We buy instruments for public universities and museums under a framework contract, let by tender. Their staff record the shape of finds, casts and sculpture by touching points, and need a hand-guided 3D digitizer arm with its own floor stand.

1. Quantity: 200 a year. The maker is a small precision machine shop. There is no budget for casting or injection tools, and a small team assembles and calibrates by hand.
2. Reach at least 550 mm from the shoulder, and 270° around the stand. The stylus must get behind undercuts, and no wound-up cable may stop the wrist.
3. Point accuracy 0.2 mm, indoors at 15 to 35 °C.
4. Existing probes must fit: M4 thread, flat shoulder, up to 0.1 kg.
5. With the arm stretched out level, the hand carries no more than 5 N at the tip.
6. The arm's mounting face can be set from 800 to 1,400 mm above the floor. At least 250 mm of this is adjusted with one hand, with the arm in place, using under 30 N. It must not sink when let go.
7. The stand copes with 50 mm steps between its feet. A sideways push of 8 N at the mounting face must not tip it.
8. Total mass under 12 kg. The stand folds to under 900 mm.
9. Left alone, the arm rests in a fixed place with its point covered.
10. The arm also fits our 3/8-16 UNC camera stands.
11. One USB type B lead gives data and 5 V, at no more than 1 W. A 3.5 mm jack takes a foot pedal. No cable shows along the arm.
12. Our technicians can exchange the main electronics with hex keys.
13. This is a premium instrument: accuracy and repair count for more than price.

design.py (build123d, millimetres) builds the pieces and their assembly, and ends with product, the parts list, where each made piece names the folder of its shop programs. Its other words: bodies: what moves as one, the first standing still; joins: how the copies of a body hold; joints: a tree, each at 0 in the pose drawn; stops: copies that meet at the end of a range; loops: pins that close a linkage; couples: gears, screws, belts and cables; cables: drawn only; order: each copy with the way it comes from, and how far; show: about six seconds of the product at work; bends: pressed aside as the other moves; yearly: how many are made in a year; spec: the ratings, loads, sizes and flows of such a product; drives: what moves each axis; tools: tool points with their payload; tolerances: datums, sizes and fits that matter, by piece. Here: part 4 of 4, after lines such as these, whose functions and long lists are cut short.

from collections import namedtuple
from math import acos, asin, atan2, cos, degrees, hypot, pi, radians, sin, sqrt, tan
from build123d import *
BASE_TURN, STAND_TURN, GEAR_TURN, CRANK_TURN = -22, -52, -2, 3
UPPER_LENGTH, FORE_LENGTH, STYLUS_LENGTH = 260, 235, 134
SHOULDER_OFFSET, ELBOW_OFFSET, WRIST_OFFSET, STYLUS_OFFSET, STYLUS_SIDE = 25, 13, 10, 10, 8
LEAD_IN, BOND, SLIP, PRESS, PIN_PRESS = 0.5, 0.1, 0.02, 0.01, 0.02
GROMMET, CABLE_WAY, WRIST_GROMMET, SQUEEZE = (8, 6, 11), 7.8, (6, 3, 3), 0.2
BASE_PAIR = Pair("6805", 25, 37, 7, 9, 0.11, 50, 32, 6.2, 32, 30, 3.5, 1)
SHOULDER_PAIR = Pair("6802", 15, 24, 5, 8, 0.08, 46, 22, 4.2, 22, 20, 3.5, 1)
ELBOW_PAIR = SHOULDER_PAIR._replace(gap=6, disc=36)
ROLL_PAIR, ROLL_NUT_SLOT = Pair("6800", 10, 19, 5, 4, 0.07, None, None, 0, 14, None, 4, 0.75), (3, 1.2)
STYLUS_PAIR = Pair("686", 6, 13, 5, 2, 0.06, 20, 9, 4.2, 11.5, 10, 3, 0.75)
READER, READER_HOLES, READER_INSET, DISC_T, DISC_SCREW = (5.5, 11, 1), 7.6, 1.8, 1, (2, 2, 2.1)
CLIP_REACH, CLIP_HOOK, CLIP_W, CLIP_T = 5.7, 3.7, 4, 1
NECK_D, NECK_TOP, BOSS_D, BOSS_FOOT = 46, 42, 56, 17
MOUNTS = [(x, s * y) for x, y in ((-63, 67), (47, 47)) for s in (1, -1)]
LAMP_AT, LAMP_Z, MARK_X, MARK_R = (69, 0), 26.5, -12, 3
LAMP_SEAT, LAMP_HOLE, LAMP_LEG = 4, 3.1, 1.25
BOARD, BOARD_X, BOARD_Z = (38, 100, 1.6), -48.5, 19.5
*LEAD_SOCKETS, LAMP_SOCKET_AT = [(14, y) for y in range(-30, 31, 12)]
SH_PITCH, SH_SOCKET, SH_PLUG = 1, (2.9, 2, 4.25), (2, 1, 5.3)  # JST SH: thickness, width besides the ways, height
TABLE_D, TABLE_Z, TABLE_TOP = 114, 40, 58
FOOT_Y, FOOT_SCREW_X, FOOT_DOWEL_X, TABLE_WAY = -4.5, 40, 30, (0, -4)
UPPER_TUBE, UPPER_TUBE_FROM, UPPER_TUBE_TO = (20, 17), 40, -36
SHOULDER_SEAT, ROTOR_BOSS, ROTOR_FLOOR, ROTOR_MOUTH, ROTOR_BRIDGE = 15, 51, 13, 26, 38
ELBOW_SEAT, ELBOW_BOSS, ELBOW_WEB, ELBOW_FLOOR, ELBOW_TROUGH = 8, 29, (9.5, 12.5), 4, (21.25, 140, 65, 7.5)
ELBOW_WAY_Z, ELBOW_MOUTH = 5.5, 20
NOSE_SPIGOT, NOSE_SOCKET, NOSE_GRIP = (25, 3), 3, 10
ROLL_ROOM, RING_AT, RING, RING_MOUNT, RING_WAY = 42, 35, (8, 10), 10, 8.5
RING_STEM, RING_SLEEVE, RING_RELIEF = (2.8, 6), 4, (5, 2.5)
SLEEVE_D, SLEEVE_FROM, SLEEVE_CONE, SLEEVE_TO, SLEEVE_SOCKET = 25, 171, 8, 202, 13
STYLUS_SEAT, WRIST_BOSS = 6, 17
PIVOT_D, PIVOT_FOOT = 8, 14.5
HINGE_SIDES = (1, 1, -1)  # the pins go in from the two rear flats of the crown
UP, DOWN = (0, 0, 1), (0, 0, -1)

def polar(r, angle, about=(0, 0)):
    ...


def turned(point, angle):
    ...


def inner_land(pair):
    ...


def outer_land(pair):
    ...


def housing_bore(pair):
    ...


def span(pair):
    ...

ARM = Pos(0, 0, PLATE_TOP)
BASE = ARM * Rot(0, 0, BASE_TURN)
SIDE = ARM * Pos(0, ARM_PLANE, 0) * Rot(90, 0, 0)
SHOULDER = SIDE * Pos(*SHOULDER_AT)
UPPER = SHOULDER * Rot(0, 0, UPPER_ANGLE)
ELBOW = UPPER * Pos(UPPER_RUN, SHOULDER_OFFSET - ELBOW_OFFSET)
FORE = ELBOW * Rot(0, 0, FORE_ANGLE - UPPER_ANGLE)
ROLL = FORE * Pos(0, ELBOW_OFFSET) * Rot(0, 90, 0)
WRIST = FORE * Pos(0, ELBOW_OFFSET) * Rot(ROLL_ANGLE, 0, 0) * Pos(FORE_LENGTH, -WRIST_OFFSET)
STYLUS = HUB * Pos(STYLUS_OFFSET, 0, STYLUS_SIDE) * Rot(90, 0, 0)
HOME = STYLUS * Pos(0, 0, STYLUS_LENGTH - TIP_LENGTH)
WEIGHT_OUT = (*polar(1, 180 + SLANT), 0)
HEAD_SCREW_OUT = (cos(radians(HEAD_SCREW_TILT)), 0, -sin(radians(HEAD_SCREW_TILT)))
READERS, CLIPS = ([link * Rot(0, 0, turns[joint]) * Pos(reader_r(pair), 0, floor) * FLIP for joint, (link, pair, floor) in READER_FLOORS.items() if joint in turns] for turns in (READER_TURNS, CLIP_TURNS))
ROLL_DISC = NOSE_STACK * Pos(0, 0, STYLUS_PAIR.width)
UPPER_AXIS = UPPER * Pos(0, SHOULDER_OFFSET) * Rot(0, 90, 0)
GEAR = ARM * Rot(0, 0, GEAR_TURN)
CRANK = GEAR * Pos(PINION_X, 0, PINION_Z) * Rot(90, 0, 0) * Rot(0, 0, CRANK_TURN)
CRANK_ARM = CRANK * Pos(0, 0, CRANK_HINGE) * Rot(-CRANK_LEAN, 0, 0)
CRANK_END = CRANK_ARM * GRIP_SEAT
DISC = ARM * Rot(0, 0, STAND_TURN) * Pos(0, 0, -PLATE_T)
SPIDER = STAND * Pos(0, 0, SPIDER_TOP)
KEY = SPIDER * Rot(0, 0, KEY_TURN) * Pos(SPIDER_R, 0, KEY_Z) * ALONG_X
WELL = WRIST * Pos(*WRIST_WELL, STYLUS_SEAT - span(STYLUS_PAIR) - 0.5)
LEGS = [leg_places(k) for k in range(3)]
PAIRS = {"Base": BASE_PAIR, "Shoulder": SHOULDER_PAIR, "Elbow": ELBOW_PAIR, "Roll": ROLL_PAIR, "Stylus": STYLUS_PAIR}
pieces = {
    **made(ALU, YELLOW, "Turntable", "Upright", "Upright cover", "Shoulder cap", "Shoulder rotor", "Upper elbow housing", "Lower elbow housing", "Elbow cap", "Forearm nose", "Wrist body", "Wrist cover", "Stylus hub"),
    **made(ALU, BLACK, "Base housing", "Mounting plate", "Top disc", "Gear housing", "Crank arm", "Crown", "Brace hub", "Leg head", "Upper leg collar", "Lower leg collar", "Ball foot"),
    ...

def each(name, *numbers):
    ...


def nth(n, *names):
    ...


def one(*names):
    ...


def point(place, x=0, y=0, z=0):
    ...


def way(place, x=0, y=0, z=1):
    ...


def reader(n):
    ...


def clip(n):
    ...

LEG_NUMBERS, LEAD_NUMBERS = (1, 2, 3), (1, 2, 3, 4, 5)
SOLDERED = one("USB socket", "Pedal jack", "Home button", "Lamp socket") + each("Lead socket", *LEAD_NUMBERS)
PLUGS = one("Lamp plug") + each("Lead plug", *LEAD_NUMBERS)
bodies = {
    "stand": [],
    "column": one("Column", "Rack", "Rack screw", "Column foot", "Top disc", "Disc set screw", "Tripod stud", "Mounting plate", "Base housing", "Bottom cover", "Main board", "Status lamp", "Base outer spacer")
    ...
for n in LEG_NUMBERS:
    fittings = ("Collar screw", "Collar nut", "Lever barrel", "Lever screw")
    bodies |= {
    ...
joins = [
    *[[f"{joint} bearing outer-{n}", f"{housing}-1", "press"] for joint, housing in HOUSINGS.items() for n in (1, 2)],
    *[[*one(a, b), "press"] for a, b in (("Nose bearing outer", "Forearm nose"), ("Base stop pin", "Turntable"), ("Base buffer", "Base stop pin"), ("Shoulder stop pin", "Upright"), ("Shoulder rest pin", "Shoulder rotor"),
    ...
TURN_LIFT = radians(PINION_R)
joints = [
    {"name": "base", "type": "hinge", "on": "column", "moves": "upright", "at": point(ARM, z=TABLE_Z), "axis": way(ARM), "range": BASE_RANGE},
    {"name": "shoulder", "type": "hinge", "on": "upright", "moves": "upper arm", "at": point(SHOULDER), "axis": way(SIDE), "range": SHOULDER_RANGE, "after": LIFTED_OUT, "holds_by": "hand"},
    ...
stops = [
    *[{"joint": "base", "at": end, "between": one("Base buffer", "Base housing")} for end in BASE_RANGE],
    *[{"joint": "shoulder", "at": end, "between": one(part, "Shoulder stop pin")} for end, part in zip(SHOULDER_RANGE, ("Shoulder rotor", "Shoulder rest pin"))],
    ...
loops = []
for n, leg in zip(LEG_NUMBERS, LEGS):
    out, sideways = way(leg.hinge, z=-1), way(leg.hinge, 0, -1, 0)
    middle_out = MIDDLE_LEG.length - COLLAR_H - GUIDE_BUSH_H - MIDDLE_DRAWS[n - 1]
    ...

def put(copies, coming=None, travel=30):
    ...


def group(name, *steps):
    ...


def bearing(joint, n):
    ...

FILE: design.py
def bearing_steps(joint, first, second, coming):
    return [put(bearing(joint, first), coming, 40), *[put(f"{joint} {side} spacer-1", coming, 40) for side in ("outer", "inner")], put(bearing(joint, second), coming, 40)]


def screwed_down(piece, *screws, place):
    return [put(piece, way(place)), put(screws, way(place))]


def reader_steps(n):
    return screwed_down(*reader(n), place=READERS[n - 1])


ABOVE, BELOW, NEAR, FAR = way(ARM), way(ARM, z=-1), way(SIDE), way(SIDE, z=-1)
AHEAD, BEHIND, HUB_SIDE, COVER_SIDE = way(ROLL), way(ROLL, z=-1), way(WRIST), way(WRIST, z=-1)
# The upper tube cures in a fixture whose two mandrels hold the shoulder's and the elbow's bores parallel and 260 apart; calibration takes up the rest.
# A draw wire is laid through grommets and tube before they are bonded, and pulls the leads in one by one, without their plugs.
# The wrist goes on after the nose is screwed down. The arm is lowered with its stylus into the home seat, and then takes its axle.
order = [
    group("stylus", put("Stylus hub-1"), put("Stylus pivot-1", COVER_SIDE), put("Stylus-1", way(STYLUS)), put("Probe tip-1", way(STYLUS))),
    group("wrist", put("Wrist body-1"), *bearing_steps("Stylus", 1, 2, COVER_SIDE), *reader_steps(5), put("Wrist grommet-1", COVER_SIDE), put("@stylus", HUB_SIDE, 45),
          put("Stylus encoder disc-1", COVER_SIDE), put("Stylus nut-1", COVER_SIDE)),
    group("nose", put("Forearm nose-1"), put(bearing("Nose", 1), BEHIND), *reader_steps(4)),
    group("slip ring", put(one("Slip ring stator", "Slip ring rotor")), put("Slip ring coupling-1", AHEAD)),
    group("forearm", put("Roll sleeve-1"), *bearing_steps("Roll", 2, 1, AHEAD), put("Roll spindle-1", AHEAD), put("Roll nut-1", BEHIND), put("Roll shaft-1", BEHIND, 40), put("Forearm tube-1", BEHIND, 150),
          put("@nose", BEHIND, 45), put("Roll encoder disc-1", BEHIND), put("Roll disc screw-1", way(ROLL_DISC, -1, 0, 0)), put("@slip ring", BEHIND)),
    group("elbow", put("Lower elbow housing-1"), put("Elbow stop pin-1", NEAR), *bearing_steps("Elbow", 1, 2, FAR), *reader_steps(3), put("Cable grommet-4", AHEAD, 40), put("Slip ring mount-1", AHEAD),
          put("@forearm", AHEAD), put(each("Nose screw", 1, 2, 3, 4), AHEAD), *screwed_down(*clip(2), place=CLIPS[1]),
          put("@wrist", AHEAD), put("Wrist cover-1", COVER_SIDE), put(each("Wrist cover screw", 1, 2), COVER_SIDE)),
    group("upper elbow", put("Upper elbow housing-1"), put(each("Elbow buffer", 1, 2), FAR), put("Cable grommet-3", way(UPPER_AXIS, z=-1), 50)),
    group("upper arm", put("Shoulder rotor-1"), put(one("Shoulder rest pin", "Shoulder buffer"), way(UPPER, 0, -1, 0)), *bearing_steps("Shoulder", 1, 2, FAR), *reader_steps(2),
          put("Cable grommet-2", way(UPPER_AXIS), 50), put("Upper arm tube-1", way(UPPER_AXIS), 40), put("@upper elbow", way(UPPER_AXIS), 40),
          put(one("Tube set screw", "Tube set screw tip"), NEAR), put("Elbow axle-1", NEAR, 45), put(each("Elbow axle screw", 1, 2, 3, 4), NEAR), put("@elbow", FAR, 60), put("Elbow encoder disc-1", FAR), put("Elbow nut-1", FAR),
          *screwed_down(*clip(1), place=CLIPS[0])),
    group("home", put("Home seat-1"), put("Home magnet-1", way(HOME, z=-1))),
    # Each O-ring is stretched over its cap's spigot
    *[group(f"cap {n}", put(lid), {"put": [ring], "in_place": "opened"}) for n, (lid, ring) in enumerate((("Shoulder cap-2", "Shoulder O-ring-1"), *[nth(k, "Elbow cap", "Elbow O-ring") for k in (1, 2)]), 1)],
    group("turntable", put("Upright-1"), put("@home", way(HOME, z=-1), 40), put(each("Foot dowel", 1, 2), BELOW), put("Turntable-1", BELOW), put(each("Foot screw", 1, 2), BELOW), put("Base stop pin-1", BELOW),
          put(one("Base buffer", "Cable grommet"), BELOW), put("Base spindle-1", BELOW), put(each("Spindle screw", 1, 2, 3, 4), BELOW)),
    group("board", put("Main board-1"), put(SOLDERED, BELOW)),
    group("arm", put("Base housing-1"), *bearing_steps("Base", 2, 1, ABOVE), *reader_steps(1), put("Status lamp-1", BELOW, 40), put("@turntable", ABOVE, 45), put("Base encoder disc-1", BELOW), put("Base nut-1", BELOW),
          {"put": ["@upper arm"], "path": [[30 * v for v in way(HOME, z=-1)], [60 * v for v in FAR]]}, put("Shoulder axle-1", NEAR, 50), put(each("Shoulder axle screw", 1, 2, 3, 4), NEAR),
          put("Shoulder stop pin-1", NEAR, 40), put("Shoulder encoder disc-1", FAR), put("Shoulder nut-1", FAR), put("@board", BELOW), put(each("Board screw", 1, 2, 3, 4), BELOW), put(PLUGS, BELOW),
          put("Bottom cover-1", BELOW), put(each("Bottom cover screw", 1, 2, 3, 4), BELOW), put(each("Rubber pad", 1, 2, 3, 4), BELOW),
          put("Counterweight-1", way(UPPER, *WEIGHT_OUT)), put(each("Counterweight screw", 1, 2), way(UPPER, *WEIGHT_OUT), 70),
          put("Upright cover-1", NEAR), put(each("Upright cover screw", 1, 2, 3, 4), NEAR), put("Shoulder cap-1", NEAR), put("@cap 1", FAR), put("@cap 2", NEAR), put("@cap 3", FAR)),
    group("column", put("Column-1"), put("Rack-1", way(GEAR, -1, 0, 0)), put("Column foot-1", BELOW), put("Rack screw-1", way(GEAR, -1, 0, 0))),
    group("crank", put("Crank arm-1"), put("Crank grip-1", way(CRANK_END)), put("Grip screw-1", way(CRANK_END), 45)),
]


def clamp_steps(n, lever, k):
    plus, minus = way(LEGS[k].hinge, 0, 1, 0), way(LEGS[k].hinge, 0, -1, 0)
    return [group(f"lever {n}", put(lever), put(f"Lever barrel-{n}", way(LEGS[k].hinge))), put(f"@lever {n}", minus), put(f"Lever screw-{n}", plus, 40)]


for k, (n, leg) in enumerate(zip(LEG_NUMBERS, LEGS)):
    top, foot, outward, plus, minus = way(leg.hinge), way(leg.hinge, z=-1), way(leg.hinge, 1, 0, 0), way(leg.hinge, 0, 1, 0), way(leg.hinge, 0, -1, 0)
    order += [
        group(f"lower leg {n}", put(f"Lower leg tube-{n}"), put(f"Lower guide bush-{n}", top, 50), put(f"Lower bush pin-{n}", outward), put(f"Lower leg collar-{n}", foot, 350), put(f"Ball foot-{n}", foot), put(f"Foot pad-{n}", foot)),
        group(f"middle leg {n}", put(f"Middle leg tube-{n}"), put(f"Middle guide bush-{n}", top, 50), put(f"Middle bush pin-{n}", outward, 35), put(f"Upper leg collar-{n}", foot, 350), put(f"@lower leg {n}", foot, 350),
              put(f"Collar screw-{n + 3}", plus, 40), put(f"Collar nut-{n + 3}", minus), *clamp_steps(n + 3, f"Lower clamp lever-{n}", k)),
        group(f"leg {n}", put(f"Leg head-{n}"), put(f"Upper leg tube-{n}", foot, 40), put(f"@middle leg {n}", foot, 350), *clamp_steps(n, f"Upper clamp lever-{n}", k),
              put(f"Leg hinge washer-{2 * n - 1}", plus), put(f"Leg hinge washer-{2 * n}", minus)),
        group(f"brace {n}", put(f"Brace tube-{n}"), put(f"Brace lock-{n}", way(leg.brace), 110), put(f"Upper brace eye-{n}", way(leg.brace)), put(f"Brace rod-{n}", way(leg.brace, z=-1), 260),
              put(f"Brace stop pin-{n}", plus), put(f"Lower brace eye-{n}", way(leg.brace, z=-1)), put(f"Brace wing knob-{n}", plus)),
    ]
CRANK_SIDE, BRAKE_SIDE = way(CRANK), way(CRANK, z=-1)
order += [put("Crown-1"), put("Spirit level-1", ABOVE), put("Gear housing-1", ABOVE), put(each("Gear housing screw", 1, 2, 3), ABOVE, 60), put("Brake lining-1", CRANK_SIDE, 40), put("Brake lining-2", BRAKE_SIDE),
          put("Guide tube-1", BELOW, 50), put("Brace hub-1", BELOW, 70), put("Hub key screw-1", way(KEY)), put("Hub wing knob-1", way(SPIDER, -1, 0, 0)), put("@column", BELOW, 400),
          put("Column lock shoe-1", ABOVE, 70), put("Column lock knob-1", way(GEAR, 1, 0, 0)), put("Pinion shaft-1", CRANK_SIDE, 70), put("Pinion bush-1", CRANK_SIDE, 55), put("Bush set screw-1", ABOVE),
          *[put(copy, BRAKE_SIDE, 20) for copy in ("Brake disc-1", *each("Brake spring", 1, 2, 3), "Brake nut-1")],
          put("Crank hub-1", CRANK_SIDE), put("Crank pin-1", way(CRANK, -1, 0, 0)), put("@crank", way(CRANK_ARM)), put("Crank pin-2", way(CRANK, -1, 0, 0))]
for n, leg in zip(LEG_NUMBERS, LEGS):
    plus, minus = way(leg.hinge, 0, 1, 0), way(leg.hinge, 0, -1, 0)
    order += [put(f"@brace {n}", way(leg.brace, z=-1)), put(f"Hub pivot screw-{n}", plus), put(f"Hub pivot nut-{n}", minus, 12), put(f"@leg {n}", way(leg.hinge, 1, 0, 0), 60),
              put(f"Leg hinge pin-{n}", way(leg.hinge, 0, HINGE_SIDES[n - 1], 0), 55), put(f"Leg head screw-{n}", way(leg.hinge, *HEAD_SCREW_OUT)), put(f"Collar screw-{n}", plus, 40), put(f"Collar nut-{n}", minus)]
order += [put("Top disc-1", ABOVE), put("Disc set screw-1", way(DISC, 1, 0, 0)), put("Tripod stud-1", ABOVE), put("Mounting plate-1", ABOVE), put(each("Plate lock screw", 1, 2), BELOW, 15), put("@arm", ABOVE),
          *[{"put": [f"Plate screw-{n}"], "path": [[0, 0, -25], [8 * v for v in (*turned(mount, BASE_TURN), 0)]]} for n, mount in enumerate(MOUNTS, 1)]]

# ---- Wiring
# Rails: USB gives 5 V, 500 mA at most, through a resettable fuse; a regulator on the main board gives 3.3 V, 160 mA.
# Each encoder reader takes 3.3 V at 20 mA and sends A, B and its index to three inputs of the controller, on a lead of its own (five high-flex cores, AWG 32):
# lead socket 1 base, 2 shoulder, 3 elbow, 4 roll, 5 stylus (by way of the slip ring). The two-way lamp socket feeds the status lamp, 3 mA.
# The pedal jack and the Home button go to three pulled-up inputs. One board screw bonds the base to the USB ground. There is no motor, brake or stop button.
# Home, pressed with the stylus in its seat, gives a first zero; each axis takes its calibrated zero as it passes its index, the base too.
# The leads are soldered to the readers' pads. A clip beside the shoulder's and the elbow's reader holds them, so that no twist reaches a pad.
LEAD_D = 1.5
LAY = {2: (1, 1), 3: (1, -1), 4: (-1, 1), 5: (-1, -1)}


def via(body, place, spot, heading):
    return [body, point(place, *spot), way(place, *heading)]


def round_disc(body, link, r, angle, z, inward=0, climb=0):
    return via(body, link * Rot(0, 0, angle), (r, 0, z), (-inward, 1, -climb))


def in_clip(body, n):
    return via(body, CLIPS[n - 1], (CLIP_REACH, 0, CLIP_HOOK / 2), (0, -1, 0))


def to_plug(socket, way_off=0):
    x, y = BOARD_X + socket[0], way_off - socket[1]
    return [via("column", BASE, (x + 5, y, 6), (-1, 0, 0)), via("column", BASE, (x, y, BOARD_Z - BOARD[2] - SH_PLUG[2] - 1), UP)]


# The harness in three stretches: from the roll room to the elbow's clip, on to the shoulder's clip, and down to the base.
harness = [
    [via("forearm", ROLL, (RING_WAY + 0.8, 0, ELBOW_MOUTH + GROMMET[2] - 2), DOWN), via("forearm", ROLL, (RING_WAY + 1.1, 0, ELBOW_MOUTH + 1), DOWN), round_disc("forearm", FORE, 21.9, 62, -9.9)],
    [in_clip("forearm", 2), round_disc("forearm", FORE, 21.2, 120, -11, 0.1, 0.25), round_disc("forearm", FORE, 19, 155, -15.5, 0.4, 0.35), via("forearm", FORE, (-6, -1.5, -17.7), (1, 0.2, 0)),
     via("forearm", FORE, (0, 0, -11.5), UP), via("upper arm", ELBOW, (0, 0, 11.5), UP), via("upper arm", ELBOW, (0, 6, 17.5), (0, 1, 0)), via("upper arm", ELBOW, (-2, 14.5, 17.5), (-0.6, 1, 0)),
     via("upper arm", ELBOW, (-10, 16.8, 16.3), (-1, -0.4, -0.4)), via("upper arm", ELBOW, (-15.5, 13.5, 10.5), (-0.25, -0.3, -1)), via("upper arm", ELBOW, (-ELBOW_MOUTH - 1, ELBOW_OFFSET, ELBOW_WAY_Z + 0.8), (-1, 0, 0)),
     via("upper arm", ELBOW, (UPPER_TUBE_TO - 2, ELBOW_OFFSET, ELBOW_WAY_Z), (-1, 0, 0)), via("upper arm", UPPER, (UPPER_TUBE_FROM + 5, SHOULDER_OFFSET, 0), (-1, 0, 0)),
     via("upper arm", UPPER, (ROTOR_MOUTH, SHOULDER_OFFSET, 0), (-1, 0, 0)), round_disc("upper arm", UPPER, 29, 70, -3.8, 0.2, 0.2)],
    [in_clip("upper arm", 1), round_disc("upper arm", UPPER, 27, 130, -7.5, 0, 0.4), round_disc("upper arm", UPPER, 21, 165, -13.5, 0.9, 0.4), via("upper arm", UPPER, (-7, 0, -15), (1, 0, 0)),
     via("upper arm", UPPER, (0, 0, -8), UP), via("upright", SHOULDER, (0, 0, 26), UP), via("upright", SHOULDER, (-7, -1, 33), (-1, -0.2, 0)), via("upright", SIDE, (-10, 192, 30), (-1, -0.85, -0.1)),
     via("upright", SIDE, (-27, 178, 28), (-1, -0.85, 0)), via("upright", SIDE, (-36, 158, 28), (0, -1, 0)), via("upright", SIDE, (-36, 98, 28), (0, -1, 0)), via("upright", SIDE, (-27, 80, 28), (1, -1, 0)),
     via("upright", SIDE, (-10, 72, 27), (1, -0.1, 0)), via("upright", ARM, (*TABLE_WAY, TABLE_TOP + 3), DOWN), via("upright", ARM, (*TABLE_WAY, NECK_TOP + 2), DOWN), via("column", BASE, (0, 0, 13), DOWN)],
]


def in_harness(n, first):
    """Lead n from that stretch on. The leads lie two by two, and keep their order round every bend."""
    route, side, last = [], Vector(NEAR), Vector(harness[0][0][2])
    for k, stretch in enumerate(harness):
        for body, spot, heading in stretch:
            ahead = Vector(heading)
            side, last = side - (last + ahead) * (side.dot(ahead) / (1 + last.dot(ahead))), ahead
            lay = (side * LAY[n][0] + ahead.cross(side) * LAY[n][1]) * (LEAD_D / 2)
            route += [[body, [round(v, 2) for v in Vector(spot) + lay], heading]] * (k >= first)
    aside = -LEAD_SOCKETS[n - 1][1]
    return [*route, via("column", BASE, (-9, aside / 5, 6), (-1, aside / 20, 0)), *to_plug(LEAD_SOCKETS[n - 1])]


def at_reader(body, n, heading):
    return via(body, READERS[n - 1], (READER[0] / 2, 0, READER[2]), heading)


leads = [
    [at_reader("column", 1, (1, 0, 0)), via("column", BASE, (-10, 36, 11), (-1, 0, -0.5)), *to_plug(LEAD_SOCKETS[0])],
    [at_reader("upper arm", 2, (1, -1, 0.1)), round_disc("upper arm", UPPER, 29, 45, -6.5), *in_harness(2, 2)],
    [at_reader("forearm", 3, (1, -1, 0.1)), round_disc("forearm", FORE, 21.8, 10, -11), round_disc("forearm", FORE, 21, 45, -12.2), *in_harness(3, 1)],
    [at_reader("forearm", 4, (0.1, 0, 1)), via("forearm", ROLL, (11.3, 0, 46), DOWN), *in_harness(4, 0)],
    [via("forearm", ROLL, (RING[0] / 2 - 1, 0, RING_AT), (1, 0, -0.6)), *in_harness(5, 0)],
    [at_reader("wrist", 5, (1, 0, 0.8)), via("wrist", WRIST, (*polar(16, 153), -9.5), (-0.89, 0.45, 0)), via("wrist", WELL, (0, 0, WRIST_GROMMET[2] / 2), UP),
     via("wrist", WRIST, (-24, WRIST_OFFSET, 0), (-1, 0, 0)), via("wrist", ROLL, (0, 0, RING_AT + RING[1] + RING_STEM[1]), DOWN)],
]
lamp_leads = {colour: [via("column", BASE, (LAMP_AT[0] + side * LAMP_LEG, LAMP_AT[1], LAMP_Z - 4), DOWN), via("column", BASE, (55, -6 - side, 10), (-1, -0.6, 0)),
                       via("column", BASE, (0, -38 - side, 8), (-1, 0, 0)), *to_plug(LAMP_SOCKET_AT, way_off=-side * SH_PITCH / 2)] for colour, side in (("red", 1), ("black", -1))}
cables = [{"d": LEAD_D, "finish": "grey plastic", "through": through} for through in leads]
cables += [{"d": 0.8, "finish": f"{colour} plastic", "through": through} for colour, through in lamp_leads.items()]

bearing_seats = [("Base housing", housing_bore(BASE_PAIR), NECK_TOP - span(BASE_PAIR) / 2), ("Roll sleeve", housing_bore(ROLL_PAIR), SLEEVE_TO - SLEEVE_FROM - span(ROLL_PAIR) / 2),
                 *[(name, housing_bore(pair), top - span(pair) / 2) for name, pair, top in (("Shoulder rotor", SHOULDER_PAIR, SHOULDER_SEAT), ("Lower elbow housing", ELBOW_PAIR, ELBOW_SEAT), ("Wrist body", STYLUS_PAIR, STYLUS_SEAT))],
                 ("Forearm nose", housing_bore(STYLUS_PAIR), STYLUS_PAIR.width / 2 - NOSE_SPIGOT[1]), ("Stylus hub", PIVOT_D, PIVOT_FOOT - 3)]
shaft_seats = {name: [(pair.bore, span(pair) / 2, "h5")] for name, pair in zip(("Base spindle", "Shoulder axle", "Elbow axle", "Roll spindle", "Stylus pivot"), PAIRS.values())}
shaft_seats["Stylus pivot"].append((PIVOT_D + PIN_PRESS, -4, "js6"))
spacer_faces = {f"{joint} {side} spacer": (r, length) for joint, pair in PAIRS.items()
                for side, r, length in (("inner", inner_land(pair) / 2 - 0.2, pair.gap - pair.step), ("outer", outer_land(pair) / 2 + 0.5, pair.gap))}
CLEAR_OF_SEAT = [{"elbow": 1.75, "roll": 0.5, "stylus": -2}, {"elbow": 6.5, "roll": 1.6, "stylus": -6.8}]  # the stylus 7 and 26 up its own axis

product = {
    "name": "Five-axis digitizer arm on a geared tripod",
    "yearly": 200,
    "pieces": pieces,
    "bodies": bodies,
    "joins": joins,
    "joints": joints,
    "stops": stops,
    "loops": loops,
    "couples": [{"follows": "column", "drive": "crank", "ratio": TURN_LIFT, "between": one("Rack", "Pinion shaft")}],
    "drives": [],  # the hand moves every axis
    "tools": [{"on": "Probe tip-1", "at": point(STYLUS, z=STYLUS_LENGTH), "payload_kg": 0.1}],  # it carries only its probe; this is an allowance for the heaviest
    "tolerances": {**{name: {"general": "ISO 2768-mK", "features": [{"at": [0, 0, z], "d": d, "size": "JS6", "position": 0.03, "ra": 0.8}]} for name, d, z in bearing_seats},
                   **{name: {"general": "ISO 2768-mK", "features": [{"at": [0, 0, z], "d": d, "size": size, "ra": 0.8} for d, z, size in seats]} for name, seats in shaft_seats.items()},
                   **{name: {"general": "ISO 2768-mK", "datums": [[r, 0, 0]], "features": [{"at": [r, 0, length], "place": 0.005}]} for name, (r, length) in spacer_faces.items()},
                   # These pin holes are reamed piece by piece, and get a last pass by hand with the pieces put together
                   "together": [["Turntable", "Upright"]]},
    "bends": [one("Shoulder buffer", "Shoulder stop pin")],
    "cables": cables,
    "order": order,
    "show": [
        *[{"move": pose, "seconds": 0.3} for pose in CLEAR_OF_SEAT],
        {"move": {"elbow": 60, "roll": 0}, "seconds": 0.7},
        {"move": {"shoulder": -85, "elbow": 45, "stylus": 40}, "seconds": 1},
        {"move": {"base": -70, "shoulder": -140, "elbow": 100, "roll": 60, "stylus": 10}, "seconds": 1.2},
        {"move": {"base": 40, "shoulder": -75, "elbow": 30, "roll": -70, "stylus": 70}, "seconds": 1.4},
        {"move": {"base": 90, "shoulder": 0, "elbow": 60, "roll": 0, "stylus": 0}, "seconds": 1.2},
        *[{"move": pose, "seconds": 0.4} for pose in CLEAR_OF_SEAT[::-1]],
        {"move": {"elbow": 0, "roll": 0, "stylus": 0}, "seconds": 0.3},
    ],
    "spec": {"grams": 9200, "volts": 5, "watts": 1, "celsius": [15, 35], "mates": [["Stylus-1", "M4"], ["Mounting plate-1", "3/8-16"]]},
}
